Surgical trainees need to practise keyhole surgery before they touch a patient. Teaching hospitals want a wheeled virtual-reality trainer: two instruments that push back when they meet simulated tissue, a mock endoscope that aims the view, a touch screen, a keyboard and two foot pedals. It moves between rooms and is shared by people of different heights. One person must be able to stop all powered motion at once.

Our specialist company sells through dealers. Their technicians install and repair the trainer on site, so the computer, electrics and instrument grips must be reachable with hand tools. We build 150 a year. It is a premium product: feel and reliability come before cost. We are a small builder of training equipment; at this volume hard moulds do not pay, and one fitter assembles each unit.

Given: a 24-inch touch monitor with VESA 100 mounting, and a desktop computer of 330 x 290 x 160 mm, 7 kg, 400 W. It is used indoors.

| Need | Target or limit |
|---|---|
| Held tissue force at each grip | 3 N |
| Instrument travel; swing in both directions | 180 mm; 70° in all |
| Endoscope travel; swing in both directions | 130 mm; 50° in all; stays where left |
| Hand push on instrument or endoscope at its stop | 50 N |
| User leaning on the working surface's edge | 300 N |
| Hands resting on the keyboard support | 100 N |
| Height adjustment | at least 180 mm |
| Screen movement under a 100 N pull | at most 5 mm |
| Openings at moving seams | at most 6 mm |
| Size, lowered, instruments pushed home | 800 wide, 850 deep, 2,000 mm high |
| Mass | at most 110 kg |
| Push at 1.5 m without tipping | 20 % of weight |
| Supply | 230 V, 950 W |

The designer's answer:

**What the hand asks of a port**

Each instrument pivots at a fixed point, as through an abdominal wall, and slides through it. With 180 mm of stroke above a raised inner stop, the top of the handle stands 390 mm from the pivot when drawn out. Holding 3 N there takes 3 x 0.39 = 1.17 N m. The sliding parts and handle weigh about 0.55 kg, so the stroke shifts the balance by 0.55 x 9.81 x 0.18 = 0.97 N m. I hang the motors below the pivot to split that about zero, with some 0.54 N m left when drawn out and 0.43 N m when pushed home. With the pitch at its end, 60° from vertical, 0.54 x sin 60° = 0.47 N m then remains. The swing drives need some 1.64 N m.

The abuse case is 50 N at the same point: 19.5 N m against a stop.

**Gearing that a hand can drive backwards**

A 32 x 72 mm coreless motor gives 0.12 N m, so direct drive falls short by a factor of 14. A planetary gearbox with 1° of play would let the grip wander 7 mm. A cable capstan has no play, but leaves dealers a cable to tension. I use one open gear stage per axis. Yaw is 15:1 and gives 0.12 x 15 x 0.95 = 1.7 N m. The pitch motor rides on the swinging part, so it is shorter, 32 x 57 mm, and works through 25:1: 0.073 x 25 x 0.95 = 1.7 N m. Each gear's tooth gaps are 0.03 mm wide of nominal. The 0.06 mm in the yaw mesh, at 63.75 mm radius, becomes 0.4 mm at the drawn-out grip.

The sectors are 7075 aluminium, 4.76 mm thick, hobbed after laser cutting; the pinions are brass. Yoke, bracket and cradle are milled from 6061. Moulded or cast parts would need tools that 300 ports a year do not repay.

With 50 N against the rear pitch stop, the push acts 435 mm from the middle of the two yaw bearings. They are 34 mm apart and see about 50 x 0.435 / 0.034 = 640 N each. Against the yaw stop the buffer's thrust adds to the push, and with the instrument leaned fully back the nearer one takes about 930 N, some three quarters of the static rating of a 10 x 22 x 6 mm bearing. The yaw buffer, at 44 mm radius, takes 443 N. Its 6 mm pin sits 9 mm deep in aluminium and loads that seat to about 52 MPa.

**Sliding without stick**

Plain bushes would spoil the feel. A 3 N side force acts 434 mm from the middle of guides that are 36 mm apart and presses each with about 36 N. At a friction of 0.15 the pair drags 11 N, more than the force to be felt. So the 12.7 mm shaft carries a size 9 profile rail in two ball carriages, with a rack cut into its front. The insertion motor gives 0.045 / 0.00425 x 0.95 = 10 N; weight and tissue force ask 5.4 + 3 = 8.4 N.

Roll and grip need no motor. A ring magnet on the push rod turns and rises over one Hall sensor, which reads both. A collar with an M30 x 1 thread lets a technician change the whole handle with a hook spanner. Two spare needle-holder handles hang on the flanks.

**An endoscope that only has to stay put**

Motors would add mass and wiring for no feedback that the user needs. The endoscope has a friction gimbal with ±30° on both axes, magnetic angle sensors and 150 mm of slide against a felt ring. Its tube runs in a trocar above the pivot, which keeps the tail short between two swinging ports.

**Raising the user's half only**

Lifting the whole cabinet would mean about 95 kg, and a gas spring would sink under a leaning user. I split the cabinet at 540 mm. Computer and supply stay below; a bought 1,500 N column with a self-locking worm raises deck, screen and ports by 200 mm. About 55 kg plus the 300 N lean and 100 N on the keyboard makes 940 N.

The instruments reach 276 mm below their pivots and clear the floor plate by 63 mm. This, on top of the retracted column, puts the deck at 918 mm.

The lift opens a seam. An ABS skirt hangs inside it, with a gap of 1.5 mm at its free edge and about 5.4 mm near its root. It tapers as an even offset of its free edge, as sides that merely moved inward would open the rear corners to about 7 mm. A bonded hoop stiffens the edge. A safety edge under the teal band reverses the lift if it closes on something.

**Holding the screen still**

The column is a 63.5 x 38.1 x 3 mm aluminium tube. Two 3.04 mm steel gussets grip it up to 690 mm and bolt to the lift's own screws. Above them, 100 N at the screen bends the tube 100 x 939³ / (3 x 69,000 x 134,000) = 3.0 mm. With the joints below I estimate 4 mm.

The keyboard bracket is 4.76 mm steel. Hands on the keyboard's front edge press 160 mm ahead of the column. At the upper screws two 5.5 mm holes leave 48.5 mm of width, and 100 N x 160 mm over a section modulus of 183 mm³ gives 87 MPa.

**Covers and frames for 150 a year**

Folded steel would not give the rounded body, and injection tools of this size would never be repaid. Both shells and the skirt are 4 and 3 mm ABS, vacuum-formed over split tools that close inward before release, so 1° of draft is enough. The rear housing needs 3°. Openings are routed and holes drilled in jigs. Frames are laser-cut and folded 2.28 mm steel, which needs only flat blanks and square bends. Small covers and the post of the emergency stop are printed.

**Power, stopping and leads**

The 24 V supply feeds three identical drive boards. The emergency stop stands midway between the instruments behind the rim, and drops a relay that cuts all seven drives. Boards without supply short their motors, so an instrument sinks slowly instead of falling. Leads cross the lift in two hanging loops, clamped at both ends. Port leads run down the cross frame, outside the sweep of the shafts.

**Building and reaching it**

Base, lift, computer and lower shell come first, then the floor plate with skirt, frames, column and boards. The upper shell is lowered over them. Ports and endoscope gimbal are built on the bench, hung under the port plate and dropped in as one deck; handles follow. The rear housing slides on after the screen and comes off with two screws to expose the two port boards. The third board, for endoscope and lift, lies under the middle of the deck; whether it can be changed through the rear opening, or only with the deck out, has to be tried. The computer leaves through the front doors once the door catch is off. The rear panel unscrews with supply, fan and fuses. One fitter can lift every piece, as the heaviest, the base plate, weighs about 18 kg; guiding the deck and its leads in alone is still to be tried.

**Check against the brief**

- Tissue force 3 N: to be tested. Drawn out, the swing drives need about 1.64 of their 1.7 N m, which leaves hardly anything for friction, the pull of the gaiters named below or an error in the balance.
- Instrument travel: met, 180 mm. Swing: 80° in all, but the full range of both axes is free only from about 90 mm out; 70° pushed right in is to be tested. With an inner stop level with the cradle the travel would be 200 mm, but the head would land on the soft deck within a cone of about 55°. So the stop on each cradle stands 200 - 180 = 20 mm higher. Leaned 35° outward, the head's lowest corner, then 80 mm up the shaft from the pivot and 52 mm beside it, stands 80 x cos 35° - 52 x sin 35° = 35.7 mm above the pivot and the deck 31.4 mm; inward the lower side of the head's neck, 12 mm from the axis, reaches 46.7 x sin 35° + 12 x cos 35° = 36.6 mm from the pivot at the deck's top, where the opening's edge lies at 37.6 mm. That is barely past, so 70° has to be tried on a port. The two instruments can also touch each other.
- Endoscope: met, 150 mm and 60°. Staying put is to be tested.
- 50 N at the stops: met by calculation for the bearings, at three quarters of their rating, for the buffers' seats, at 52 MPa where 6061 yields at about 275, and for the endoscope tube. Pushed at the camera's far end, drawn out, that sees 50 x 298 / 68 = 219 MPa, and 7075 yields at about 500. To be tested as a whole, above all at the two slim posts that carry the endoscope's gimbal, whose M5 joints still have to be worked out.
- 300 N on the edge: the side frames carry the deck, but the rim's front overhangs them and the lift sees the load 385 mm off its axis. To be tested.
- Keyboard support 100 N: met, 87 MPa in the bracket, whose S235 steel yields at 235.
- Height adjustment: met, 200 mm.
- Screen movement: 4 mm estimated; to be tested.
- Moving seam: missed at the instruments' openings and in the endoscope's lid. Round the lift the skirt leaves 5.4 mm at most, corners included. That leaves 6 - 5.4 = 0.6 mm for forming and centring, so the gap is to be measured all round. Finger pressure is to be tested. The instruments' openings in the deck are 100 mm across, so fingers can reach the gimbals there; only the yaw and pitch pinions have guards. A slack, soft gaiter must keep fingers out, from each opening's edge to the raised inner stop, as the yoke's ears stand 5 mm higher than the cradle and would chafe it there. Its cut has to be worked out on a port and its pull measured: above 1.7 - 1.64 = 0.06 N m the swing drives must be made stronger. The slot in the endoscope's lid is 19 mm wide and lies open for some 25 mm in front of the guide when the endoscope is fully raised, so a finger can be pinched there as it comes down. It needs a soft gaiter too, from the lid to the trocar, whose pull must let the endoscope stay where it is left.
- Size: width met, about 710 mm over the clips; height met, about 1,835 mm at the screen's worst tilt. Depth is about 755 mm with the endoscope laid forward and the screen facing the user; swivelled and tilted to its stops, a corner of the screen may pass 850 mm, which is to be tested.
- Mass: estimated at 85 to 95 kg, inside 110; to be weighed.
- Tipping: missed. With castors turned inward the wheel line is 214 mm from the middle, so it tips sideways at 214 / 1,500 = 14 % of its weight, and backwards at about 15 %. Reaching 20 % needs wheels some 86 mm further out on each side, where people stand. I kept the narrow base; this must be settled before sale. The castors must move out on legs until the wheel line, with them turned inward, lies 0.2 x 1,500 = 300 mm from the centre of mass on every side. The present castor trails by 26 mm and its brake pedal reaches 74 mm from its stem, so that takes 2 x (300 + 26 + 74) = 800 mm, the whole width allowed, and nearly all the depth. A castor with a shorter trail, and legs that leave room for the users' feet, have to be worked out. The model that follows has no legs, no gaiters and no second emergency-stop relay yet; all three hold up its release.
- Supply: met at rated load, where the computer's 400 W and about 12.3 A at 24 V make some 700 W before losses, or about 870 W at 80 % efficiency. Short peaks of all drives together are to be tested.
- Emergency stop: provided; to be tested. Its head lies some 25 mm lower than the rim's rear edge, so its post must be made taller if a hand striking in haste meets the rim. A welded contact in the one relay would leave drives live; a second relay in series, with both monitored, must be added before release.
- Cost: not costed.

design.py (build123d, millimetres) builds the pieces and their assembly, and ends with product, the parts list, where each made piece names the folder of its shop programs. Its other words: bodies: what moves as one, the first standing still; joins: how the copies of a body hold; joints: a tree, each at 0 in the pose drawn; stops: copies that meet at the end of a range; couples: gears, screws, belts and cables; followers: pushed along until they touch; springs: their two ends; cables: drawn only; order: each copy with the way it comes from, and how far; show: about six seconds of the product at work; beside: lies by the product; carries: the load of its use; yearly: how many are made in a year; spec: the ratings, loads, sizes and flows of such a product; drives: what moves each axis; tools: tool points with their payload. Part 1 of 6:

FILE: design.py
"""Virtual-reality laparoscopy trainer: two force-feedback instrument ports and a mock endoscope on a lifting cabinet."""

import functools
import math

from build123d import *


UP = (Align.CENTER, Align.CENTER, Align.MIN)
DOWN = (Align.CENTER, Align.CENTER, Align.MAX)
SIDES = (-1, 1)  # left, right
PITCH = {2: 0.4, 2.5: 0.45, 3: 0.5, 4: 0.7, 5: 0.8, 6: 1, 8: 1.25, 10: 1.5}  # ISO 261, coarse
CLEAR = {2: 2.4, 2.5: 2.9, 3: 3.4, 4: 4.5, 5: 5.5, 6: 6.6, 8: 9}  # ISO 273, medium
PLATE, LEAD_IN, EDGE_BREAK = 6.35, 0.3, 0.3
SHEET, BEND_R = 2.28, 2.5

# Covers. A row is a level section: z, half width in front, half width at the rear, front y, front radius, corner radius, rear y.
WALL, DRAFT = 4, 1  # both shells and the skirt are formed over split tools, which close inward before they are drawn
SEAM_Z, SEAM_GAP = 540, 0.2
DECK_Z, DECK_TILT = 918, 8
CORE_ROWS = [(530, 279, 262, -298, 680, 25, 196), (700, 268, 251, -287, 415, 40, 192), (945, 249, 234, -275, 274, 60, 186)]
CHEEK_ROWS = [(530, 285, 270, -301, 690, 25, 182), (700, 280, 265, -295, 530, 32, 178), (905, 264, 250, -286, 350, 45, 173)]
SHOULDER_R, LEDGE_R, CREASE_R = 12, 11, 4
VEE_Y = -340  # the sunken front is drawn here and runs back parallel to the deck
VEE = [(100, 589), (110, 766), (340, 846), (340, 1000)]
FLANK_HW, FLANK_R, FLANK_EDGE = 290, 14, 9
FLANK_Y, FLANK_TOP = 38, 775
WING_Y, WING_TOP = -140, 680
SPLIT_Y = 197
HOUSING_GAP, HOUSING_DRAFT = 1, 3
HOUSING_REAR, HOUSING_BOW = 258, 58.1
LOW_Z, LOW_TOP, LOW_EDGE = 88, 524, 9  # the top stays 4 under the safety edge, twice its scatter
LOW_HW, LOW_FRONT, LOW_R, LOW_CORNER = 283, -301, 690, 25
LOW_REAR_HW, LOW_REAR, LOW_BOW = 262, 254, 58
BULGE_R, BULGE_TOP, BULGE_EDGE, BULGE_BLEND = 66, 296, 58, 8
BULGE_X, BULGE_Y = 242, -232
REAR_BULGE_X, REAR_BULGE_Y = 226, (140, 244)
POCKET_HW, POCKET_Z, POCKET_Y, POCKET_R, POCKET_FALL, POCKET_LEAN, POCKET_BLEND = 102, 422, -268, 22, 8, 3, 12
BAND_H, BAND_LIP, BAND_INSET = 10, 10, 2.5  # the band reaches in to the skirt
SKIRT_WALL, SKIRT_H, SKIRT_FLANGE, SKIRT_GAP = 3, 232, 28, 1.5
SKIRT_ROW = (0, 258, 240, -254, 690, 45, 236)
SKIRT_BOW, SKIRT_DRAFT = 52, 1
SKIRT_SCREWS = [(s * x, y) for s in SIDES for x, y in ((238, -120), (227, 160))]
HOOP_W, HOOP_T, HOOP_PLAY, HOOP_HOLE = 28, 6, 0.05, 12  # stiffens the skirt's free edge; the skirt's screws and their driver pass its holes
HATCH_W, HATCH_Z = 360, (565, 766)  # service opening behind the rear housing; the shafts' tails swing through it
HATCH_NOTCH = 90  # the shell comes down over the column's gussets
UPPER_FIXING, LOWER_FIXING = (200, 650), (110, 386)  # x, z of the holes in the rear walls that hold the shells for trimming
PAD_W, PAD_Y, PAD_TOP, PAD_EDGE, PAD_BLEND = 332, 332, 346, 12, 3  # flat seat for the connector panel on the bowed rear wall
WINDOW_W, WINDOW_Z = 262, (104, 320)  # opening under that panel
EDGE_W, EDGE_T, EDGE_GROOVE, EDGE_R = 5, 4, (5.6, 2), 22  # safety edge: its profile, its groove under the seam band, its tightest bend
EDGE_INSET, EDGE_POCKET = LOW_EDGE + EDGE_W / 2, (101, -258, 50)  # it lies over the ledge's outer rim; x and y where it leaves the pocket's back, and the angle
EDGE_HOLE, EDGE_NOTCH, EDGE_ENDS = (-185, 262, 12), 20, 2  # x, y and size of the floor plate's hole for its lead, the band's notch, the gap between its ends
STOP_Y, STOP_D, STOP_HEAD = 231, 22, (40, 34)  # emergency stop, midway between the instruments behind the rim, over which the user sees and strikes it
STOP_POST, STOP_WALL, STOP_BOSS, STOP_PITCH = (56, 54, 112), 2.4, 11, (44, 42)
STOP_INSERT, STOP_INSERT_HOLE = (4, 5, 8), 12  # heat-set: thread, outside, length; depth of its hole

# Deck, in its own sloping plane. An outline: half width, front corner y, front y, rear corner y, rear y, front and rear corner radius.
DECK_SHAPE = (206, -114, -226, 62, 116, 10, 30)
RIM_SHAPE = (240, -135, -268, 140, 184, 50, 30)
RIM_H, RIM_EDGE = 14, 2
TOE_W, TOE_H, TOE_Y = 5, 3, (-185, 110)  # low step along each side of the rim
COVER_T, DECK_GAP = 5, 0.6
MOUTH_SHAPE = (189, -125, -220, 64, 110, 10, 10)  # opening in the shell under the deck
DECK_SCREWS = [(x, y) for x in (-197.5, 197.5) for y in (-106, 48)]
PORT_HOLE_X, PORT_HOLE_Y, PORT_HOLE, PORT_ROOM = 112, -46, 100, 112
YOKE_ROOM = (62, 71)  # where the yoke's corners swing up
SCOPE_HOLE, SCOPE_ROOM, SCOPE_ROOM_BACK = 77, 92, 9  # a flush lid closes the cover over the endoscope's gimbal, all but the slot in which the trocar swings
LEAD_HOLE_X, LEAD_HOLE_Y, LEAD_HOLE = 108, 30, 12  # the coiled lead's plug passes it
GLAND_THREAD, GLAND_PITCH, GLAND_FLATS, GLAND_H = 16, 1.5, 20, 16

# Doors
DOOR_HW, DOOR_Z, DOOR_GAP = 172, (130, 311), 2
DOOR_TOP_R, DOOR_FOOT_R = 26, 5
TAB_Z, HINGE_X, KNUCKLE_R, HINGE_PIN = (186, 260), 184, 4, 3
FINGER_Z, FINGER_R = 216, 16
LUG_H, LAP = 8, 22
DOOR_SWING = 104
HINGE_PIN_L = 20
CATCH_X, CATCH_Z, MAGNET_D, MAGNET_H, STRIKE_T = 22, 146, 10, 3, 1.21

# Base and lift
CASTOR_D, CASTOR_W, CASTOR_WHEEL, CASTOR_H, CASTOR_TRAIL, CASTOR_STEM = 75, 54, 17, 87, 26, 10
CASTORS = [(-245, -238, -108), (245, -238, -86), (-236, 290, -90), (236, 290, -90)]  # x, y, the way it trails
BASE_T, BASE_INSET, BASE_EAR = 7.94, 8, 14
BASE_TOP = CASTOR_H + BASE_T
FLOOR_Z = SEAM_Z - PLATE
LIFT_Y, LIFT_STROKE, LIFT_PLATE, LIFT_PLATE_T, LIFT_PITCH = 120, 200, 140, 10, 114
LIFT_TUBE = (96, 84)
LIFT_SCREWS = [(x * LIFT_PITCH / 2, LIFT_Y + y * LIFT_PITCH / 2) for x in SIDES for y in SIDES]
STAY_Y, STAY_Z, STAY_W, STAY_FOOT, STAY_HOLE = (-105, 50), 125, 30, 40, 26
PC_SIZE, PC_Y = (330, 290, 160), -124.5
SHELF_W, SHELF_H, SHELF_FOOT, SHELF_LIP = 220, 38, 28, 22  # lifts the computer over the doors' sill
STRAP_W, STRAP_FOOT, STRAP_H = 40, 28, SHELF_H + PC_SIZE[2] + 0.5
PSU_SIZE, PSU_AT, PSU_PITCH = (232, 81, 31), (0, 274), (180, 50)  # x, z on the connector panel
PANEL_W, PANEL_H, PANEL_SCREW_X, PANEL_SCREW_Z = 304, 238, 143, (112, 212, 312)
PANEL_MID, PANEL_ROW = 212, 167  # heights of its middle and of inlet, fan and fuses
INLET_X, INLET_CUT, INLET_PITCH = -92, (27.5, 47.5), 40  # IEC 60320 C14 with switch and fuse
FAN_X, FAN_SIZE, FAN_T, FAN_PITCH, FAN_BORE, FAN_HUB = 0, 120, 38, 105, 116, 50
FAN_WIRE, FAN_RINGS = 1.6, range(10, 60, 8)  # the guard's wire, and the radii of its rings
INLET_SLOT, INLET_SLOT_PITCH, SIDE_INLETS, FRONT_INLETS = 8, 16, (215, PC_Y, 150, 3), (70, -246, 64, 4)  # in the base plate: x, y, length, count; those in front feed the computer's intake
SOCKET_X, SOCKET_D, SOCKET_PITCH, FUSE_L = (76, 106), 12, 28, 32  # two columns: footswitch socket and fuse holders
STRIP_AT, STRIP_PITCH, STRIP_SIZE = (-80, 240), 50, (62, 20, 16)
EARTH_AT, UPPER_EARTH_AT = [(-150, 262), (-150, 236), (40, 240)], (120, 172)  # a stud each: from the inlet, to the terminal block, to the floor plate
PANEL_EARTH_AT = (-108, 116)  # the panel's own stud
LOOP_HOLES, LOOP_BUSH = [(-130, 120), (130, 120)], (63.5, 60.5, 68)  # signal leads left, power leads right
LOOP_X, LOOP_Y, LOOP_LOW = 166, (52, 188), 112  # the leads hang in a loop from a post on the base (left, right) to one under the floor plate
LOOP_POST, LOOP_POST_FOOT, LOOP_CLIP_Z, LOOP_SCREW_AT = (48, 178), 32, 165, (22, 12)
CLIP_BORE, CLIP_BAND, CLIP_REACH = 16, (12, 1.5), 16

# Upper frame
FRAME_X, FRAME_Y, FRAME_FOOT = 225, (-178, 180), 28
FRAME_TOP_Y, FRAME_TOP_W, FRAME_DROP = (-120, 68), 35.5, (40, 40)
FRAME_WINDOW, FRAME_WINDOW_Z = (-135, 150), (600, 842)  # the shafts' tails swing through it
FRAME_SCREW_X, FRAME_SCREW_Y = 208, (-130, 10, 160)
CROSS_Y, CROSS_TOP, CROSS_LIP, CROSS_BAY, CROSS_WINDOW = -170, 846, 32, (280, 745), (200, 100)  # ties the side frames to each other and to the floor
CROSS_SCREW_X, CROSS_SCREW_Y, CROSS_SCREW_Z = (-175, 0, 175), -151, (570, 700, 832)
RELAY_AT, RELAY_SIZE, RELAY_PITCH = (200, 226), (52, 34, 47), 60
FOOT_SIZE, FOOT_T = (63.5, 152.4), 9.525
FOOT_BOLTS = [(x, y) for x in (-18, 18) for y in (214, 240)]
FOOT_SCREWS = [(x, z) for x in (-19, 19) for z in (590, 672)]
GUSSET_T, GUSSET_BEND_R, GUSSET_FOOT, GUSSET_FOOT_Y = 3.04, 3.2, 38, (50, 189)  # a gusset on each side ties the column to the lift's own screws
GUSSET_TOE, GUSSET_TOP, GUSSET_SCREW_Z, GUSSET_HOLE = 565, 702, (565, 630, 690), (228, 610)  # heights; y and z of the hole for the leads
BOARD_SIZE, BOARD_PITCH, BOARD_T, STANDOFF_H = (110, 80), (102, 72), 1.6, 8
BOARD_PLUGS = {  # where the leads plug in
    "motor 1": (-24, 33), "motor 2": (2, 33), "motor 3": (28, 33), "supply": (-48, 17), "onward": (-48, 1), "usb": (49, 4),
    "encoder 1": (-36, -34), "encoder 2": (-22, -34), "encoder 3": (-8, -34), "sensor": (6, -34), "edge": (49, -20),
    "button 1": (19, -34), "button 2": (29, -34), "camera": (39, -34), "pedals": (49, -9),
}
BOARDS = [(-102, 243), (102, 243), (0, -100)]  # left and right port, under the rear housing where nothing drips; endoscope and lift, under the closed middle of the deck
FLOOR_WINDOW, FLOOR_WINDOW_Y = (70, 50), -25  # for the lift's leads

# Column, keyboard, monitor
COLUMN, COLUMN_WALL, COLUMN_Y, COLUMN_TOP = (63.5, 38.1), 3, 264, 1690
SLEEVE_Z, SLEEVE_WALL, SLEEVE_APRON = (1002, 1070), 2.4, 26
HOUSING_SCREW_Z, HOUSING_STANDOFF = (630, 735), 10
FILLER_Z, FILLER_H, FILLER_SCREWS = FLANK_TOP - 2, 30, [(x, FLANK_TOP - 20) for x in (-16, 16)]
GROMMET, RIVET_NUT = (25, 22, 28), (7, 10, 10)  # hole, bore, flange; hole, head, length as set
COLUMN_CABLE_Z, MONITOR_CABLE_Z, KEYBOARD_CABLE_Z, PEEP_Z = 720, 1500, 1110, 926
TRAY_W, TRAY_Y, TRAY_Z, TRAY_T = 334, (110, 258), 1202, 4.76
LIP_W, LIP_H, LIP_R, LIP_BACK, LIP_BEND_R = 178, 34, 22, 75, 5
TRAY_SCREWS = [(x, y) for x in (-65, 65) for y in (135, 225)]
TRAY_BOLTS = [(x, TRAY_Z - z) for x in (-16, 16) for z in (32, 60)]
KEYBOARD, KEYBOARD_Y, KEYBOARD_H, KEY_PITCH = (404, 150), 104, (12, 28), 19
KEY_PAD, KEY_PADS = (50, 25, 2), [(x, y) for x in (-135, 135) for y in (130, 230)]  # hook and loop
MONITOR, MONITOR_T, MONITOR_R, SCREEN = (612, 385), (34, 56), 18, (535, 303)
SCREEN_LAP = 4  # of the panel behind the bezel
MONITOR_Z, MONITOR_TILT, MONITOR_SWIVEL = 1629, 7, 4
VESA, SWIVEL_Y, TILT_AHEAD, VESA_AHEAD = 100, 252, 12, 14  # VESA MIS-D 100
CLAMP_AT, CLAMP_BORE, CLAMP_WALL = (75, -92), 11.5, 1.5  # for the leads, on the monitor's back
MOUNT_SCREW_Z = (MONITOR_Z - 42, MONITOR_Z + 42)

# Holders on the flanks
HOLDER_T, RACK_T, RACK_W, RACK_NECK, RACK_SEAT, RACK_EDGE, PLAQUE_T = 28, 14, 68, 46, 22, 3, 4
RACK_CLIPS = [(160, 644), (95, 624), (30, 604)]  # y, z
POST_AT, POST_D, POST_EDGE = (-95, 616), 48, 1.5
PLAQUE_Y, PLAQUE_Z = (-121, -20), (546, 670)
CLIP_D, CLIP_L, CLIP_EYE, CLIP_EYE_AT, CLIP_SLOT, CLIP_EDGE = 30, 38, 18, 25, 14.6, 2
BUTTON_AT, BUTTON_D, BUTTON_HEAD = (-213, 550), 12, (15, 7)  # y, z

# Footswitch
FOOTSWITCH, FOOTSWITCH_AT, FOOTSWITCH_TURN = (196, 146), (532, -164), 1.5
PEDAL, PEDAL_X, PEDAL_BAR, PEDAL_H, PEDAL_SWING = (80, 100), 51, (38, 38), 28, 4
FLOOR_CABLE = [(550, 76, 1, 2), (614, 168, 2, 3), (668, 262, 1, 8), (640, 287, -1, 0), (561, 265, -3, -1), (471, 238, -1, 0), (435, 275, 0, 1), (484, 519, 0, 1), (407, 688, -1, 1), (250, 760, -1, 0), (110, 520, -1, -4)]  # x, y, heading

# Force port, about its pivot: Z along the shaft
PORT_X, PORT_Y, PORT_DEPTH = 100, -40, 34
POSES = {-1: (-19, -6, 180), 1: (11, 12, -49)}
YAW_SWING, PITCH_MID, STROKE = 40, 12, 180
INNER_RISE = 20  # the inner stop stands so far over the cradle, which keeps the leaned head off the deck
MODULE, PINION_TEETH, SECTOR_TEETH, BACKLASH = 0.5, 17, 255, 0.03  # yaw and insertion
PITCH_MODULE, PITCH_PINION_TEETH, PITCH_TEETH, PITCH_SHIFT = 0.7, 12, 300, 0.3  # the profile is shifted out on the pinion, in on the sector
RATIO, PITCH_RATIO = SECTOR_TEETH / PINION_TEETH, PITCH_TEETH / PITCH_PINION_TEETH
CENTRES, PITCH_CENTRES = MODULE * (PINION_TEETH + SECTOR_TEETH) / 2, PITCH_MODULE * (PITCH_PINION_TEETH + PITCH_TEETH) / 2
PINION_W, PINION_AT, PINION_HUB, PINION_SCREW = 8, 10, (8.5, 5), 2.5
SECTOR_T, SECTOR_HALF, SECTOR_HUB, SECTOR_BORE = 4.76, 45, (24, 12), 18  # the hub's half width and height
SECTOR_SCREW_R, SECTOR_DOWEL_AT, SECTOR_DOWEL = 14, (6, 19), 4  # the dowel takes the torque of a push against the buffer
PITCH_HALF, PITCH_HUB, PITCH_BORE, PITCH_WINDOW = 41.5, 18, 25, (47, 32)  # the window's radius and width
ARM_SIZE, ARM_SCREW_Y, ARM_DOWEL_Y = (46, 16), (-22, -40), -31  # the pitch sector's arm lies along a leg of the yoke
BUFFER_R, PITCH_BUFFER_R, BUFFER_PIN, BUFFER_D, BUFFER_H = 44, 80, 6, 12, 9
BUFFER_BOSS = 4  # under each buffer: lengthens its pin's seat
SWING_MOTOR, PITCH_MOTOR, RACK_MOTOR = (32, 72), (32, 57), (30, 45)  # diameter, length
ENCODER_L, MOTOR_SHAFT, MOTOR_SHAFT_L, MOTOR_FLAT, MOTOR_PILOT, MOTOR_PCD, MOTOR_WEB = 15, 4, 18, 0.5, 12, 22, 5
BUFFER_SEAT = MOTOR_WEB + BUFFER_BOSS
GUARD_R, GUARD_H, GUARD_WALL, GUARD_FOOT, GUARD_MOUTH = 7.9, 15.5, 1.5, (9, 2), 3.2
F6900, BEARING_W, BEARING_FLANGE = (10, 22, 25, 13.9), 6, 1.5  # bore, outside, flange, inner ring
BEARING_SUNK, SPACER_D = BEARING_W - BEARING_FLANGE, (10.05, 13)  # shims and spacers touch the inner rings only
BEARING_GRIP, DOWEL_GRIP = 0.01, 0.01  # seats are reamed this much under: N7, for dowels m6
YOKE_IN, YOKE_OUT, YOKE_H, YOKE_EAR = 17.5, 23.5, 22, 17
BRIDGE_Y, SPIGOT_H, YOKE_NOSE, NOSE_LAND = (-53, -67), 4, -75.5, 2
BRACKET_Y, BRACKET_T, BRACKET_W, BRACKET_HEAD = YOKE_NOSE - BEARING_FLANGE, 37, 34, 56
BRACKET_SCREW_X, BRACKET_DOWEL_Y, BRACKET_THREAD = 21, 11, 11.5
DOWEL_HOLE, DOWEL_SLOT = 3.02, (4, 3.05)  # in the port plate: a hole locates each bracket, and a slot that points at it clocks it
AXLE_D, AXLE_L, AXLE_SHIM = 10, 50, 0.5  # the shim is chosen at fitting, to take out the end play
AXLE_SEAT = AXLE_L - AXLE_SHIM - BRACKET_T - 2 * BEARING_FLANGE
SHAFT_D, SHAFT_FLAT, SHAFT_SEAT, SHAFT_THREAD, TIP_THREAD, RACK_LINE = 12.7, 3.5, 12, 8.5, 6, 5.85
RAIL, RAIL_TOP, RAIL_END, RAIL_PITCH, RAIL_SINK, RAIL_THREAD = (9, 6.5, 280), 1, 5, 20, (6, 3.5), 5.8  # miniature profile rail, size 9
RAIL_HOLE_Z = [RAIL_TOP - RAIL_END - k * RAIL_PITCH for k in range(RAIL[2] // RAIL_PITCH)]
BLOCK, BLOCK_GAP, BLOCK_STEEL, BLOCK_PITCH, BLOCK_Z = (20, 10, 28.9), 2, 18.9, (15, 10), (-26, -62)  # its two carriages
CRADLE_HW, CRADLE_Y, CRADLE_Z, LUG_R = 15.5, (-10, 21), (-87, 12), 15
THROAT, CHANNEL_Z, CHANNEL_R = (7.2, 11), (-83, -7.5), 3.5  # at both ends the channel narrows to this half width and depth
CRADLE_BOSS = YOKE_IN - BEARING_FLANGE - 0.05
PITCH_MOTOR_ANGLE, PITCH_BUFFER_ANGLE, RACK_MOTOR_Z = 15, 22, -76
RACK_MOTOR_Y = -RACK_LINE - MODULE * PINION_TEETH / 2
CUSHION, CUSHION_T, TIP_D, TIP_T, TIP_EDGE = (10.3, -9, 17), 3, 20, 4, 1  # half width, front and rear y
NECK_Z = CRADLE_Z[1] + CUSHION_T
SHAFT_Z = (CRADLE_Z[0] - INNER_RISE - STROKE - CUSHION_T, NECK_Z + 16)
RACK_RUN_OUT = 4.5  # pitches of rack beyond each end of the stroke: more than a cushion can give
RACK_GAPS = math.ceil(STROKE / (math.pi * MODULE) + 2 * RACK_RUN_OUT)
KEY_PIN, KEY_PIN_Z, KEY_WAY = (3, 20), NECK_Z + 2, (3.05, 4)  # a cross pin in the shaft's stub keys the carrier by a slot in its foot

# Carrier and handle, on the same axis
NECK_D, CARRIER_D, CARRIER_Z, CARRIER_ROOM, CARRIER_FLAT = 24, 38, (50, 84), 27, 16
CARRIER_FLOOR, CARRIER_WELL, SHAFT_SCREW_Z = 48.9, 8, 40
SENSOR_D, SENSOR_PITCH, SENSOR_WASHER = 26, 19, 0.5
LEAD_Z, LEAD_BOX, LEAD_SCREW_Y, LEAD_D = 67, (36, 28, 14), 7, 2.5
HOOD_STUDS = [(-9, 8), (9, 8), (0, 26)]
COLLAR_D, COLLAR_Z, COLLAR_THREAD = 35, (75, 88), 30
COLLAR_NOTCH, COLLAR_NOTCHES, NOTCH_R = (5, 2), 4, 1.2  # for a hook spanner DIN 1810 A 34-36, with which the handles are changed
BARREL_D, STAR_D, STAR_Z, STAR_POINTS, FLUTE_D = 23, 44, (134, 147), 6, 17
SPIGOT_D, SPIGOT_L, SPINDLE_END = 8, 13, 63.5
SWIVEL_BUSH, SWIVEL_FLANGE, FELT_T, FELT_SQUEEZE = (8, 9, 8), (13, 0.5), 1, 0.25  # the star wheel turns in the handle with a light drag
HANDLE_FOOT = STAR_Z[1] + FELT_T - FELT_SQUEEZE + SWIVEL_FLANGE[1]
GROOVE_Z, GROOVE_W, GROOVE_D = 156, 2.15, 6.6  # the handle's keeper runs in it
KEEPER_X, KEEPER_TIP, KEEPER_T, KEEPER_SLOT, KEEPER_SCREW = (-5, 8), -4.5, 1.9, 2, (7, 160.4)  # a bronze fork; the head of a screw shuts it in
KEEPER_Z = GROOVE_Z + GROOVE_W - KEEPER_T - 0.01
ROD_D, ROD_HEAD, ROD_Z, RING_MAGNET = 3, (6.5, 1.5), 54, (8, 3)
ROD_PIN, ROD_PIN_Z, KEY_SLOT = (1.5, 8), 64.5, (1.6, 8.4)  # the pin keys the rod to a slot in the spindle
ROD_BORES, ROD_STEP, SPRING_ROOM = (3.2, 5), 101, 6.8
HANDLE_T, HANDLE_EDGE, HANDLE_BACK, HANDLE_TOP = 12, 1.5, 8, 190
HINGE_AT, HINGE_D, LEVER_T, TONGUE_T, LEVER_HUB, TONGUE_R = (13, 174), 3, 9, 5.8, 6.5, 18
FINGER_RING, FINGER_RING_SIZE, RING_W = (92, 152), (38, 32), 3.6
THUMB_RING, THUMB_RING_SIZE, THUMB_LEAN = (69, 231), (44, 34), 55
TOE_AT, TOE_R, TOE_T, HEEL_X = (2.9, 171.7), 1.1, 3, 7  # the lever's toe lifts the rod, its heel stops on the slot's floor
SLOT_W, SLOT_X, SLOT_Z = 6, 4.6, 167
SPRING_D, SPRING_WIRE, SPRING_SEAT = 6, 0.5, 188
GRIP_SWING, ROD_LIFT = 35.1, 6.3
ROD_TOP = TOE_AT[1] + TOE_R + ROD_HEAD[1]

# Spare handles: in-line needle holders on the same axis. Each has its own collar, bearings, rod and magnet, and screws into either carrier.
SPARE_T, SPARE_SEAT, SPARE_FOOT, SPARE_CORNER = 13, 93, 105, 3.3  # it hangs on the seat, and the neck from there to the foot is too thick for the clip's slot
SPARE_GRIP = [(-7, SPARE_FOOT), (7, SPARE_FOOT), (7, 150), (16, 153), (16, 163), (3, 178), (0, 205), (2, 283), (-10, 285), (-19, 203), (-15, 155), (-7, 137)]
SPARE_HINGE, SPARE_HUB, SPARE_ARM, SPARE_ARM_W, SPARE_LEVER_T = (11, 158), 4.5, [(23, 195), (21, 235)], 7, 6.4
SPARE_TOE_R, SPARE_HEEL_Z, SPARE_SWING, SPARE_LIFT = 2, 142, 12.3, 2.4  # the toe presses the rod in; the heel stops the lever on the grip
SPARE_SLOT, SPARE_SLOT_Z, SPARE_SLOT_X = 6.6, (147, 176), -3
SPARE_ROD_TOP = SPARE_HINGE[1] - SPARE_TOE_R
NOSE_SPIGOT, NOSE_BORE, NOSE_TOP = 9, 4, SPARE_ROD_TOP - ROD_HEAD[1] - (SPRING_SEAT - ROD_TOP)  # the spring stands on its end

# Endoscope
SCOPE_Y, SCOPE_DEPTH = -146, 5.5
SCOPE_YAW, SCOPE_RISE, SCOPE_OUT = -1, 16, 15
SCOPE_SWING, SCOPE_STROKE = 30, 150
SCOPE_D, SCOPE_WALL = 9.525, 1.6
TROCAR_D, TROCAR_Z, TROCAR_RING, TROCAR_BORES = 14, (-14, 108), (18, 4), (12, 10)  # the tube runs in it, so that its tail is short
TUBE_BUSH, REAR_BUSH_Z, DRAG_RING = (11.9, 9.5), 65, (9.2, 2.5)  # outside, length; the felt's bore and length: it drags about 2.5 N
GUIDE_HW, GUIDE_HD, GUIDE_Z, GUIDE_TAB, TAB_LEAN = 12.5, 10, (-14, 10), 7, 45
DOG = (2, 0.75)  # the point of the screw that holds the trocar
FORK_IN, FORK_OUT, FORK_R, FORK_DEPTH, FORK_BASE, FORK_TOE, FORK_CHEEK = 13.5, 19.5, 8, 87, 21, 35, 28
FORK_AXLE_D, FORK_AXLE_L, FORK_SEAT = 8, 30, 9
DRAG_R, DRAG_SCREW, DRAG_THREAD, STOP_R, YAW_STOP_R, STOP_PIN = 19, 5, 12, 32, 28, 6
SMALL_BUSH, SMALL_FLANGE, SHORT_BUSH, BUSH_FLANGE = (6, 8, 6), (12, 1), (8, 10, 5.5), (15, 1)
SEAT_R, SEAT_POSTS, POST_ROD, POST_THREAD = 12, [(-42, -38), (42, -38)], 12.7, 13
DRAG_T, DRAG_SQUEEZE = 3, 0.6
SEAT_T = FORK_AXLE_L - FORK_SEAT - 2 * BUSH_FLANGE[1] - DRAG_T + DRAG_SQUEEZE
M5_WASHER, WAVE_T, WAVE_GAP = (5.3, 10, 1), 0.5, 0.7  # the pitch drag, set by its screw to about 1 N m
TRACKER, TRACKER_Z, TRACKER_EYE = (10, 20, 4), 82, 5
ENCODER, ENCODER_SCREW_Z, YAW_ENCODER_SCREWS, ANGLE_MAGNET = (12, 5), (-13, -21), [(-13, -9), (13, -9)], (6, 2.5)
CAMERA, CAMERA_NECK, CAMERA_R = (34, 36, 96), (24, 52), 6
CAMERA_SOCKET, CAMERA_BUTTON_Z, CAMERA_BUTTON_D = 30, 70, 16
CAMERA_Z = TROCAR_Z[1] + SCOPE_OUT
TAIL_Z = REAR_BUSH_Z - SCOPE_STROKE + SCOPE_OUT
TAIL_COLLAR, TAIL_STUB = (11.5, 3), 18  # the slip ring lies in the tube; pushed home, the tail is 88 long and clears both ports by 10
LID_T, LID_GAP, LID_WINDOW = 2, 1, (-15, 18)  # the guide tilts in the window
LID_TOP = SCOPE_DEPTH + PLATE + COVER_T - RIM_H


def sin(degrees):
    return math.sin(math.radians(degrees))


def cos(degrees):
    return math.cos(math.radians(degrees))


def tan(degrees):
    return math.tan(math.radians(degrees))


def polar(radius, degrees):
    return radius * cos(degrees), radius * sin(degrees)


def facing(origin, z, x=None):
    """A place whose Z points along z."""
    return Plane(origin=origin, z_dir=z, x_dir=x).location


def bore(d, depth):
    Cylinder(d / 2, depth, align=DOWN, mode=Mode.SUBTRACT)


def seat(d, depth, through=False):
    """A fitting bore with its lead-in, at both ends if it goes through."""
    bore(d, depth)
    Cone(d / 2, d / 2 + LEAD_IN, LEAD_IN, align=DOWN, mode=Mode.SUBTRACT)
    if through:
        with Locations((0, 0, -depth)):
            Cone(d / 2 + LEAD_IN, d / 2, LEAD_IN, align=UP, mode=Mode.SUBTRACT)


def drilled(d, depth):
    """A blind hole that ends in the drill's point."""
    bore(d, depth)
    with Locations((0, 0, -depth)):
        Cone(0, d / 2, d / 2 / tan(59), align=DOWN, mode=Mode.SUBTRACT)


def reamed(d, depth):
    """A blind dowel hole, with its pilot a little deeper."""
    bore(d, depth)
    bore(d - 0.2, depth + 0.6)


def tapped(d, depth):
    """A blind thread, with its core hole three pitches deeper."""
    bore(d, depth)
    bore(d - PITCH[d], depth + 3 * PITCH[d])


def countersunk(d, depth):
    """Through hole for a screw to ISO 10642."""
    bore(CLEAR[d], depth)
    Cone(CLEAR[d] / 2, 1.12 * d, 1.12 * d - CLEAR[d] / 2, align=DOWN, mode=Mode.SUBTRACT)


def turned(points):
    """Revolves the half section (radius, z) about Z."""
    with BuildSketch(Plane.XZ) as section:
        Polygon(*points, align=None)
    revolve(section.sketch, Axis.Z)


def chamfered(d, length, edge):
    """Outline of a plain round from z = 0, with a chamfer at its top."""
    return [(d / 2, 0), (d / 2, length - edge), (d / 2 - edge, length)]


def folded(points, plane, width, t=SHEET):
    """A strip of sheet along the middle line points, bent at each corner."""
    with BuildSketch(plane) as section:
        with BuildLine():
            FilletPolyline(*points, radius=BEND_R + t / 2)
        trace(line_width=t)
    extrude(section.sketch, amount=width / 2, both=True)


def edges_on(part, plane):
    return part.edges().filter_by(lambda e: all(abs(plane.to_local_coords(e @ t).Z) < 0.01 for t in (0, 0.5, 1)))


def creases(part, above):
    """The edges over that height where two faces meet at an angle."""
    normals = {}
    for face in part.faces():
        for edge in face.edges().filter_by(lambda e: (e @ 0.5).Z > above):
            normals.setdefault(edge, []).append(face.normal_at(edge @ 0.5))
    return ShapeList(edge for edge, pair in normals.items() if pair[0].get_angle(pair[-1]) > 3)


def bow_of(radius, half_width):
    return radius - math.sqrt(radius**2 - half_width**2)


def plan(row, inset=0.0, rear_bow=0, rear_r=16):
    """A level section of the cabinet: bowed front, straight flanks."""
    z, hw, rear_hw, front, radius, corner, rear = row
    side = front + bow_of(radius, hw)
    with BuildSketch(Plane.XY.offset(z)) as section:
        with BuildLine():
            ThreePointArc((-hw, side), (0, front), (hw, side))
            Line((hw, side), (rear_hw, rear))
            if rear_bow:
                ThreePointArc((rear_hw, rear), (0, rear + rear_bow), (-rear_hw, rear))
            else:
                Line((rear_hw, rear), (-rear_hw, rear))
            Line((-rear_hw, rear), (-hw, side))
        make_face()
        fillet(section.vertices().sort_by(Axis.Y)[:2], corner)
        fillet(section.vertices().filter_by(lambda v: abs(v.Y - rear) < 1e-3), rear_r)
        if inset:
            offset(amount=-inset)
    return section.sketch.face()


def widened(row, z, by):
    """The same row at another height, grown all round."""
    return z, row[1] + by, row[2] + by, row[3] - by, row[4], row[5], row[6] + by


def deck_outline(shape, inset=0.0):
    hw, side, front, back, rear, front_r, rear_r = shape
    with BuildSketch() as outline:
        with BuildLine():
            ThreePointArc((-hw, side), (0, front), (hw, side))
            Line((hw, side), (hw, back))
            ThreePointArc((hw, back), (0, rear), (-hw, back))
            Line((-hw, back), (-hw, side))
        make_face()
        fillet(outline.vertices().sort_by(Axis.Y)[:2], front_r)
        fillet(outline.vertices().filter_by(lambda v: abs(v.Y - back) < 1e-3), rear_r)
        if inset:
            offset(amount=-inset)
    return outline.sketch


def tooth_gaps(teeth, numbers, module=MODULE, shift=0):
    """Involute gaps, 20 degrees; a tooth stands on +X, and gap 0 follows it."""
    r = module * teeth / 2
    base, (root, middle, tip) = r * cos(20), (r + (shift + k) * module for k in (-1.25, 0, 1.1))
    involute = lambda q: math.degrees(math.tan(a := math.acos(min(base / q, 1))) - a)
    half = lambda q: 90 / teeth + math.degrees((BACKLASH / 2 - shift * module * tan(20)) / r) + involute(q) - involute(r)
    start = max(base, root)
    with BuildSketch() as gap:
        with BuildLine():
            for side in SIDES:
                ThreePointArc(*(polar(q, side * half(q)) for q in (start, middle, tip)))
                if start > root:
                    Line(polar(start, side * half(start)), polar(root, side * half(start)))
            for q in (root, tip):
                ThreePointArc(polar(q, -half(q)), (q, 0), polar(q, half(q)))
        make_face()
    return [gap.sketch.face().rotate(Axis.Z, (k + 0.5) * 360 / teeth) for k in numbers]


# Places that several pieces share
DECK = Pos(0, 0, DECK_Z) * Rot(DECK_TILT, 0, 0)
LOW_ROW = (LOW_TOP, LOW_HW, LOW_REAR_HW, LOW_FRONT, LOW_R, LOW_CORNER, LOW_REAR)
HOLDER_HOLES = [*RACK_CLIPS, POST_AT]
HINGE_ANGLE = math.degrees(math.asin(HINGE_X / (LOW_R - KNUCKLE_R)))
DOOR_ANGLE = math.degrees(math.asin(DOOR_HW / 2 / LOW_R))
STRAP_X = PC_SIZE[0] / 2 + SHEET + 0.6 * STRAP_FOOT
SHELF_SCREWS = [(s * (SHELF_W / 2 + 0.6 * SHELF_FOOT), PC_Y + y * PC_SIZE[1] / 3) for s in SIDES for y in SIDES]
PSU_HOLES = [(x * PSU_PITCH[0] / 2, y * PSU_PITCH[1] / 2) for x in SIDES for y in SIDES]
PANEL_SCREWS = [(s * PANEL_SCREW_X, z) for s in SIDES for z in PANEL_SCREW_Z]
SOCKETS = [(x, PANEL_ROW + k * SOCKET_PITCH) for k in (-1, 0, 1) for x in SOCKET_X[: 1 if k < 0 else 2]]  # footswitch; fuses of fan, monitor and the two drive rails
LOOP_POST_SCREWS = [(LOOP_SCREW_AT[0], s * LOOP_SCREW_AT[1]) for s in SIDES]
LOOP_POST_AT = [Pos(s * LOOP_X, y, BASE_TOP) * Rot(0, 0, 90 - 90 * s) for s, y in zip(SIDES, LOOP_Y)] + [Pos(s * LOOP_X, y, FLOOR_Z) * Rot(180, 0, 0) * Rot(0, 0, 90 - 90 * s) for s, (_, y) in zip(SIDES, LOOP_HOLES)]
LOOP_POST_HOLES = [tuple((place * Pos(*at)).position)[:2] for place in LOOP_POST_AT for at in LOOP_POST_SCREWS]
CROSS_SCREWS = [(x, CROSS_Y - 0.65 * FRAME_FOOT) for x in CROSS_SCREW_X]
CROSS_TIES = [facing((s * FRAME_X, CROSS_SCREW_Y, z), (s, 0, 0)) for s in SIDES for z in CROSS_SCREW_Z]
RELAY_SCREWS = [(RELAY_AT[0] + s * RELAY_PITCH / 2, RELAY_AT[1]) for s in SIDES]
STRIP_SCREWS = [(STRIP_AT[0] + x * STRIP_PITCH / 2, STRIP_AT[1]) for x in SIDES]
STAYS = [(s, y) for s in SIDES for y in STAY_Y]
CATCH_SCREWS = [(x * 12, LOW_FRONT + 24) for x in SIDES]
FRAME_SCREWS = [(s * FRAME_SCREW_X, y) for s in SIDES for y in FRAME_SCREW_Y]
BOARD_HOLES = [(x * BOARD_PITCH[0] / 2, y * BOARD_PITCH[1] / 2) for x in SIDES for y in SIDES]
BOARD_POSTS = [(x + u, y + v) for x, y in BOARDS for u, v in BOARD_HOLES]
BRACKET_MID = BRACKET_Y - BRACKET_T / 2
BRACKET_SCREWS = [(s * PORT_X + x * BRACKET_SCREW_X, PORT_Y + BRACKET_MID) for s in SIDES for x in SIDES]
BRACKET_DOWELS = [(s * PORT_X + x * BRACKET_SCREW_X, PORT_Y + BRACKET_MID + x * BRACKET_DOWEL_Y) for s in SIDES for x in SIDES]
DOWEL_SLOTS, DOWEL_HOLES = BRACKET_DOWELS[::2], BRACKET_DOWELS[1::2]
DOWEL_LINE = math.degrees(math.atan2(BRACKET_DOWEL_Y, BRACKET_SCREW_X))
MOTOR_HOLES = [polar(MOTOR_PCD / 2, a) for a in (-60, 60, 0, -120, 120, 180)]
MOTOR_SCREWS, GUARD_SCREW = MOTOR_HOLES[:2], MOTOR_HOLES[2]
PITCH_MOTOR_AT, PITCH_BUFFER_AT = polar(PITCH_CENTRES, PITCH_MOTOR_ANGLE - 90), polar(PITCH_BUFFER_R, PITCH_BUFFER_ANGLE - 90)
BLOCK_HOLES = [(x * BLOCK_PITCH[0] / 2, z * BLOCK_PITCH[1] / 2) for x in SIDES for z in SIDES]
LEAD_HOLES = [(s * LEAD_HOLE_X, LEAD_HOLE_Y) for s in SIDES]
SENSOR_HOLES = [(0, s * SENSOR_PITCH / 2) for s in SIDES]
STOP_POST_HOLES = [(x * STOP_PITCH[0] / 2, y * STOP_PITCH[1] / 2) for x in SIDES for y in SIDES]
COLUMN_MID = COLUMN_Y + COLUMN[1] / 2
COLUMN_BACK = COLUMN_Y + COLUMN[1]


def on_flank(side, y, z):
    """On the outer face of a flank: Z points out, Y up the wall."""
    return facing((side * (FLANK_HW - (z - CORE_ROWS[0][0]) * tan(DRAFT)), y, z), (side * cos(DRAFT), 0, sin(DRAFT)), (0, side, 0))


def on_stay(side, y):
    """On the base plate's top, under the lower shell's flank; X points out."""
    _, hw, rear_hw, front, radius, _, rear = widened(LOW_ROW, STAY_Z, (LOW_TOP - STAY_Z) * tan(DRAFT))
    taper = (hw - rear_hw) / (rear - front - bow_of(radius, hw))
    return Pos(side * (rear_hw + (rear - y) * taper), y, BASE_TOP) * Rot(0, 0, 90 - 90 * side + side * math.degrees(math.atan(taper)))


STAY_WALL = facing((0, 0, STAY_Z - BASE_TOP), (cos(DRAFT), 0, sin(DRAFT)), (0, 1, 0))
STAY_SCREWS = [tuple((on_stay(s, y) * Pos(-STAY_HOLE, 0)).position)[:2] for s, y in STAYS]


def on_low_wall(side, y):
    """On the outer face of the lower shell, where a stay holds it."""
    return on_stay(side, y) * STAY_WALL


def on_front(angle, z):
    """On the lower shell's bowed front, so many degrees right of the middle: X along the wall, Y into the cabinet, Z up the wall."""
    return Pos(0, LOW_FRONT - (LOW_TOP - z) * tan(DRAFT), z) * Rot(-DRAFT, 0, 0) * Pos(0, LOW_R, 0) * Rot(0, 0, angle) * Pos(0, -LOW_R, 0)


def on_pad(x, z):
    """On the flat seat in the lower shell's rear wall: Z points out, Y up the wall."""
    return facing((x, PAD_Y - (z - LOW_Z) * tan(DRAFT), z), (0, cos(DRAFT), sin(DRAFT)), (-1, 0, 0))


def on_panel(x, z=PANEL_ROW):
    return on_pad(x, z) * Pos(0, 0, SHEET)


HOUSING_TOP = Pos(0, SPLIT_Y, FLANK_TOP) * Rot(-HOUSING_DRAFT, 0, 0)
STOP_POST_AT = Pos(0, STOP_Y, FILLER_Z)
ON_STOP_POST = STOP_POST_AT * Pos(0, 0, STOP_POST[2])  # seat of the emergency stop


# ---------------------------------------------------------------- covers


@functools.cache
def upper_body(inset):
    """The upper shell as a solid: with inset 0 its outside, with WALL its inside."""
    top, foot = Plane(DECK).offset(-RIM_H - inset), CORE_ROWS[0][0]
    with BuildPart() as core:
        loft([plan(row, inset) for row in CORE_ROWS])
        split(bisect_by=top, keep=Keep.BOTTOM)
        fillet(edges_on(core.part, top), SHOULDER_R - inset)
    with BuildSketch(Plane.XZ.offset(-VEE_Y)) as vee:
        Polygon(*VEE, *[(-x, z) for x, z in VEE[::-1]], align=None)
        fillet(vee.vertices().sort_by(Axis.Y)[2:4], 2 * LEDGE_R)
        fillet(vee.vertices().sort_by(Axis.Y)[:2], 2 * WALL)
        if inset:
            offset(amount=inset)
    with BuildPart() as cheeks:
        loft([plan(row, inset) for row in CHEEK_ROWS])
        extrude(vee.sketch, amount=600, dir=(0, 1, tan(DECK_TILT)), mode=Mode.SUBTRACT)
        fillet(cheeks.edges(Select.NEW), LEDGE_R - inset)
    flanks = []
    for front, height, rear in ((FLANK_Y, FLANK_TOP, SPLIT_Y), (WING_Y, WING_TOP, FLANK_Y + 4 * FLANK_R)):
        with BuildPart() as flank:
            with BuildSketch(Plane.XY.offset(foot)):
                with Locations((0, (front + rear) / 2)):
                    RectangleRounded(2 * (FLANK_HW - inset), rear - front - 2 * inset, FLANK_R - inset)
            extrude(amount=height - foot - inset, taper=DRAFT)
            fillet(flank.edges().group_by(Axis.Z)[-1], FLANK_EDGE - inset)
        flanks.append(flank.part)
    with BuildPart() as body:
        add([core.part, cheeks.part, *flanks])
        fillet(creases(body.part, SEAM_Z), CREASE_R + inset)
    return body.part


def on_cheek(side):
    """The seat of a lift button."""
    point, normal = upper_body(0).find_intersection_points(Axis((side * 400, *BUTTON_AT), (-side, 0, 0)))[0]
    return facing(point, normal * math.copysign(1, normal.X * side))


def mouth_outline():
    return deck_outline(MOUTH_SHAPE)


def window(width, heights):
    """An opening in a rear wall; X across, Y up."""
    with BuildSketch() as opening:
        with Locations((0, sum(heights) / 2)):
            RectangleRounded(width, heights[1] - heights[0], 10)
    return opening.sketch


def hatch():
    """The service opening; X across, Y up."""
    with BuildSketch() as opening:
        add(window(HATCH_W, HATCH_Z))
        add(window(HATCH_NOTCH, (CORE_ROWS[0][0], HATCH_Z[1] - 20)))
        fillet(opening.vertices().filter_by(lambda v: abs(v.Y - HATCH_Z[0]) < 1e-3 and abs(v.X) < HATCH_NOTCH), 5)
    return opening.sketch


def fixing_places(body, x, z):
    return [facing(body.find_intersection_points(Axis((s * x, 400, z), (0, -1, 0)))[0][0], (0, 1, 0)) for s in SIDES]


def make_upper_shell():
    with BuildPart() as shell:
        add(upper_body(0))
        split(bisect_by=Plane.XY.offset(SEAM_Z + SEAM_GAP))
        add(upper_body(WALL), mode=Mode.SUBTRACT)
        with BuildPart(mode=Mode.SUBTRACT):
            extrude(DECK * mouth_outline(), amount=-RIM_H - 2 * WALL)
            extrude(Plane.XZ.offset(-SPLIT_Y - 1) * hatch(), amount=20)
            with Locations(*[DECK * Pos(x, y) for x, y in DECK_SCREWS]):
                Cylinder(3.25, RIM_H + 2 * WALL, align=DOWN)
            with Locations(*[on_flank(s, y, z) for s in SIDES for y, z in HOLDER_HOLES], *fixing_places(upper_body(0), *UPPER_FIXING)):
                Cylinder(CLEAR[5] / 2, 3 * WALL)
            with Locations(*map(on_cheek, SIDES)):
                Cylinder(BUTTON_D / 2 + 0.25, 3 * WALL)
    return shell.part


def housing_row(z):
    hw = FLANK_HW - (z - CORE_ROWS[0][0]) * tan(DRAFT)
    return z, hw + 120 * tan(HOUSING_DRAFT), hw - (HOUSING_REAR - SPLIT_Y) * tan(HOUSING_DRAFT), SPLIT_Y - 160, 1100, 20, HOUSING_REAR


@functools.cache
def housing_body(inset):
    top = Plane(HOUSING_TOP).offset(-inset)
    with BuildPart() as body:
        loft([plan(housing_row(z), inset, HOUSING_BOW, 25) for z in (SEAM_Z - 30, FLANK_TOP + 20)])
        split(bisect_by=top, keep=Keep.BOTTOM)
        fillet(edges_on(body.part, top), FLANK_EDGE - inset)
    return body.part


def column_notch():
    """Open to the front, so that the housing comes off backwards."""
    with BuildSketch() as notch:
        with Locations((0, COLUMN_BACK + 2)):
            RectangleRounded(COLUMN[0] + 4, COLUMN_BACK - SPLIT_Y + 10, 4, align=(Align.CENTER, Align.MAX))
    return notch.sketch


def make_rear_housing():
    with BuildPart() as housing:
        add(housing_body(0))
        split(bisect_by=Plane.XY.offset(SEAM_Z + SEAM_GAP))
        split(bisect_by=Plane.XZ.offset(-SPLIT_Y - HOUSING_GAP), keep=Keep.BOTTOM)
        add(housing_body(WALL), mode=Mode.SUBTRACT)
        extrude(Pos(0, 0, FLANK_TOP) * column_notch(), amount=-12, mode=Mode.SUBTRACT)
        with Locations(*[facing((0, HOUSING_REAR + HOUSING_BOW, z), (0, 1, 0)) for z in HOUSING_SCREW_Z]):
            Cylinder(3.1, 3 * WALL, mode=Mode.SUBTRACT)
    return housing.part


def bulge_outlines(radius):
    """The plan of the four bulges over the castors."""
    with BuildSketch() as bulges:
        with Locations(*[(s * BULGE_X, BULGE_Y) for s in SIDES]):
            Circle(radius)
        with Locations(*[(s * REAR_BULGE_X, sum(REAR_BULGE_Y) / 2) for s in SIDES]):
            SlotCenterToCenter(REAR_BULGE_Y[1] - REAR_BULGE_Y[0], 2 * radius, rotation=90)
    return bulges.sketch

@functools.cache
def lower_body(inset):
    foot, top = LOW_Z - 10, LOW_TOP - inset
    back = Plane(Pos(0, POCKET_Y, LOW_TOP) * Rot(90 - POCKET_LEAN, 0, 0)).offset(-inset)  # of the pocket
    with BuildPart() as body:
        loft([plan(widened(LOW_ROW, z, (LOW_TOP - z) * tan(DRAFT)), inset, LOW_BOW, LOW_CORNER) for z in (foot, top)])
        with BuildPart(mode=Mode.SUBTRACT):
            with BuildSketch(Plane.XZ.offset(-POCKET_Y)) as pocket:
                Polygon((-POCKET_HW + 2, POCKET_Z), (POCKET_HW - 2, POCKET_Z), (POCKET_HW + 4, LOW_TOP + 20), (-POCKET_HW - 4, LOW_TOP + 20), align=None)
                fillet(pocket.vertices().sort_by(Axis.Y)[:2], POCKET_R)
                if inset:
                    offset(amount=inset)
            extrude(amount=60, dir=(0, -1, -tan(POCKET_FALL)), both=True)
            split(bisect_by=back)
        fillet(creases(body.part, POCKET_Z - 20).filter_by(lambda e: abs(back.to_local_coords(e @ 0.5).Z) < 0.01 and (e @ 0.5).Z < top - 1), POCKET_BLEND + inset)
        fillet(creases(body.part, POCKET_Z - 20), LOW_EDGE - inset)
        with BuildPart() as bulges:
            extrude(Pos(0, 0, foot) * bulge_outlines(BULGE_R + 2 - inset), amount=BULGE_TOP - foot - inset, taper=DRAFT)
            fillet(bulges.edges().group_by(Axis.Z)[-1], BULGE_EDGE - inset)
        fillet(body.edges(Select.NEW).filter_by(lambda e: (e @ 0.5).Z > LOW_Z), BULGE_BLEND + inset)
        with BuildPart() as pad:
            with BuildSketch(Plane.XY.offset(foot)):
                with Locations((0, PAD_Y + (LOW_Z - foot) * tan(DRAFT) - inset / cos(DRAFT))):
                    Rectangle(PAD_W + 8 - 2 * inset, 80, align=(Align.CENTER, Align.MAX))
            extrude(amount=PAD_TOP - foot - inset, taper=DRAFT)
            fillet(pad.edges().filter_by(lambda e: (e @ 0.5).Z > LOW_Z), PAD_EDGE - inset)
        fillet(body.edges(Select.NEW).filter_by(lambda e: (e @ 0.5).Z > LOW_Z), PAD_BLEND + inset)
    return body.part


def doorway():
    """Opening for both doors, with notches for their hinges; X across, Y up."""
    with BuildSketch() as opening:
        with Locations((0, sum(DOOR_Z) / 2)):
            Rectangle(2 * (DOOR_HW + DOOR_GAP), DOOR_Z[1] - DOOR_Z[0] + 2 * DOOR_GAP)
        fillet(opening.vertices().group_by(Axis.Y)[-1], DOOR_TOP_R + DOOR_GAP)
        fillet(opening.vertices().group_by(Axis.Y)[0], DOOR_FOOT_R + DOOR_GAP)
        with Locations((0, sum(TAB_Z) / 2)):
            RectangleRounded(2 * (HINGE_X + KNUCKLE_R + DOOR_GAP), TAB_Z[1] - TAB_Z[0] + 2 * LUG_H + 2 * DOOR_GAP, 3.5)
    return opening.sketch


def skirt_opening():
    return plan(SKIRT_ROW, -SKIRT_GAP, SKIRT_BOW, SKIRT_ROW[5])


def make_lower_shell():
    with BuildPart() as shell:
        add(lower_body(0))
        split(bisect_by=Plane.XY.offset(LOW_Z))
        add(lower_body(WALL), mode=Mode.SUBTRACT)
        with BuildPart(mode=Mode.SUBTRACT):
            extrude(Pos(0, 0, LOW_TOP - 2 * WALL) * skirt_opening(), amount=3 * WALL, dir=(0, 0, 1))
            extrude(Plane.XZ.offset(260) * doorway(), amount=60)
            extrude(Plane.XZ.offset(10 - PAD_Y) * window(WINDOW_W, WINDOW_Z), amount=-20)
            with Locations(*fixing_places(lower_body(0), *LOWER_FIXING)):
                Cylinder(CLEAR[5] / 2, 4 * WALL)
        with Locations(*[on_low_wall(s, y) for s, y in STAYS]):
            Cylinder(3.25, 3 * WALL, mode=Mode.SUBTRACT)
        with Locations(*[on_pad(x, z) for x, z in PANEL_SCREWS]):
            CounterSinkHole(RIVET_NUT[0] / 2, RIVET_NUT[1] / 2, WALL + 1, 90)
    return shell.part


@functools.cache
def skirt_body(inset):
    """Closed end up; z = 0 is its open edge."""
    with BuildPart() as body:
        loft([plan(widened(SKIRT_ROW, z, 0), inset + z * tan(SKIRT_DRAFT), SKIRT_BOW, SKIRT_ROW[5]) for z in (-10, SKIRT_H - inset)])  # an even offset, so that the corners open no wider
        fillet(body.edges().group_by(Axis.Z)[-1], 6 - inset)
    return body.part


def skirt_mouth():
    return plan(SKIRT_ROW, SKIRT_H * tan(SKIRT_DRAFT) + SKIRT_FLANGE, SKIRT_BOW, SKIRT_ROW[5])


def make_lift_skirt():  # keeps fingers out of the gap that the lift opens
    with BuildPart() as skirt:
        add(skirt_body(0))
        split(bisect_by=Plane.XY)
        add(skirt_body(SKIRT_WALL), mode=Mode.SUBTRACT)
        extrude(skirt_mouth(), amount=SKIRT_H, dir=(0, 0, 1), mode=Mode.SUBTRACT)
        with Locations(*[(x, y, SKIRT_H) for x, y in SKIRT_SCREWS]):
            bore(6.5, SKIRT_WALL)
    return skirt.part


def make_skirt_hoop():
    """Bonded inside the skirt's lower edge, which then gives under 1 mm to a finger's 20 N."""
    inset = SKIRT_WALL + HOOP_T * tan(SKIRT_DRAFT) + HOOP_PLAY
    with BuildPart() as hoop:
        with BuildSketch():
            add(plan(SKIRT_ROW, inset, SKIRT_BOW, SKIRT_ROW[5]))
            add(plan(SKIRT_ROW, inset + HOOP_W, SKIRT_BOW, SKIRT_ROW[5]), mode=Mode.SUBTRACT)
            with Locations(*SKIRT_SCREWS):
                Circle(HOOP_HOLE / 2, mode=Mode.SUBTRACT)
        extrude(amount=HOOP_T)
    return hoop.part


@functools.cache
def seam_outline(inset):
    """The outline of the upper covers at the teal seam."""
    with BuildSketch() as outline:
        add(plan((0, *CHEEK_ROWS[0][1:]), inset))
        add(plan((0, FLANK_HW, FLANK_HW - 3, WING_Y, 50000, 16, HOUSING_REAR), inset, HOUSING_BOW, 25))
        fillet(outline.vertices().filter_by(lambda v: WING_Y - 1 < v.Y < WING_Y + 40).group_by(lambda v: round(abs(v.X), 1))[0], 5)
    return outline.sketch


def band_inside(inset):
    return plan((0, CHEEK_ROWS[0][1] - 4, FLANK_HW - 4, CHEEK_ROWS[0][3], CHEEK_ROWS[0][4], 36, HOUSING_REAR), inset, HOUSING_BOW, 36)


def band_opening():
    return plan(SKIRT_ROW, BAND_INSET, SKIRT_BOW, SKIRT_ROW[5])


def edge_strip(width):
    """The way of the safety edge: over the lower shell's ledge all round, and back with it behind the pocket."""
    (x, y, angle), corner, reach = EDGE_POCKET, EDGE_R + EDGE_INSET, 60
    with BuildSketch() as inside:
        add(plan((0, *LOW_ROW[1:5], corner, LOW_REAR), EDGE_INSET, LOW_BOW, corner))
        half = [(x, y), (x + reach / tan(angle), y - reach)]
        Polygon(*[(-u, v) for u, v in half], *half[::-1], align=None, mode=Mode.SUBTRACT)
        fillet(inside.vertices().filter_by(lambda v: v.Y < 0 and abs(v.X) < half[1][0]), EDGE_R)
    with BuildSketch() as strip:
        offset(inside.sketch, width / 2)
        offset(inside.sketch, -width / 2, mode=Mode.SUBTRACT)
    return strip.sketch
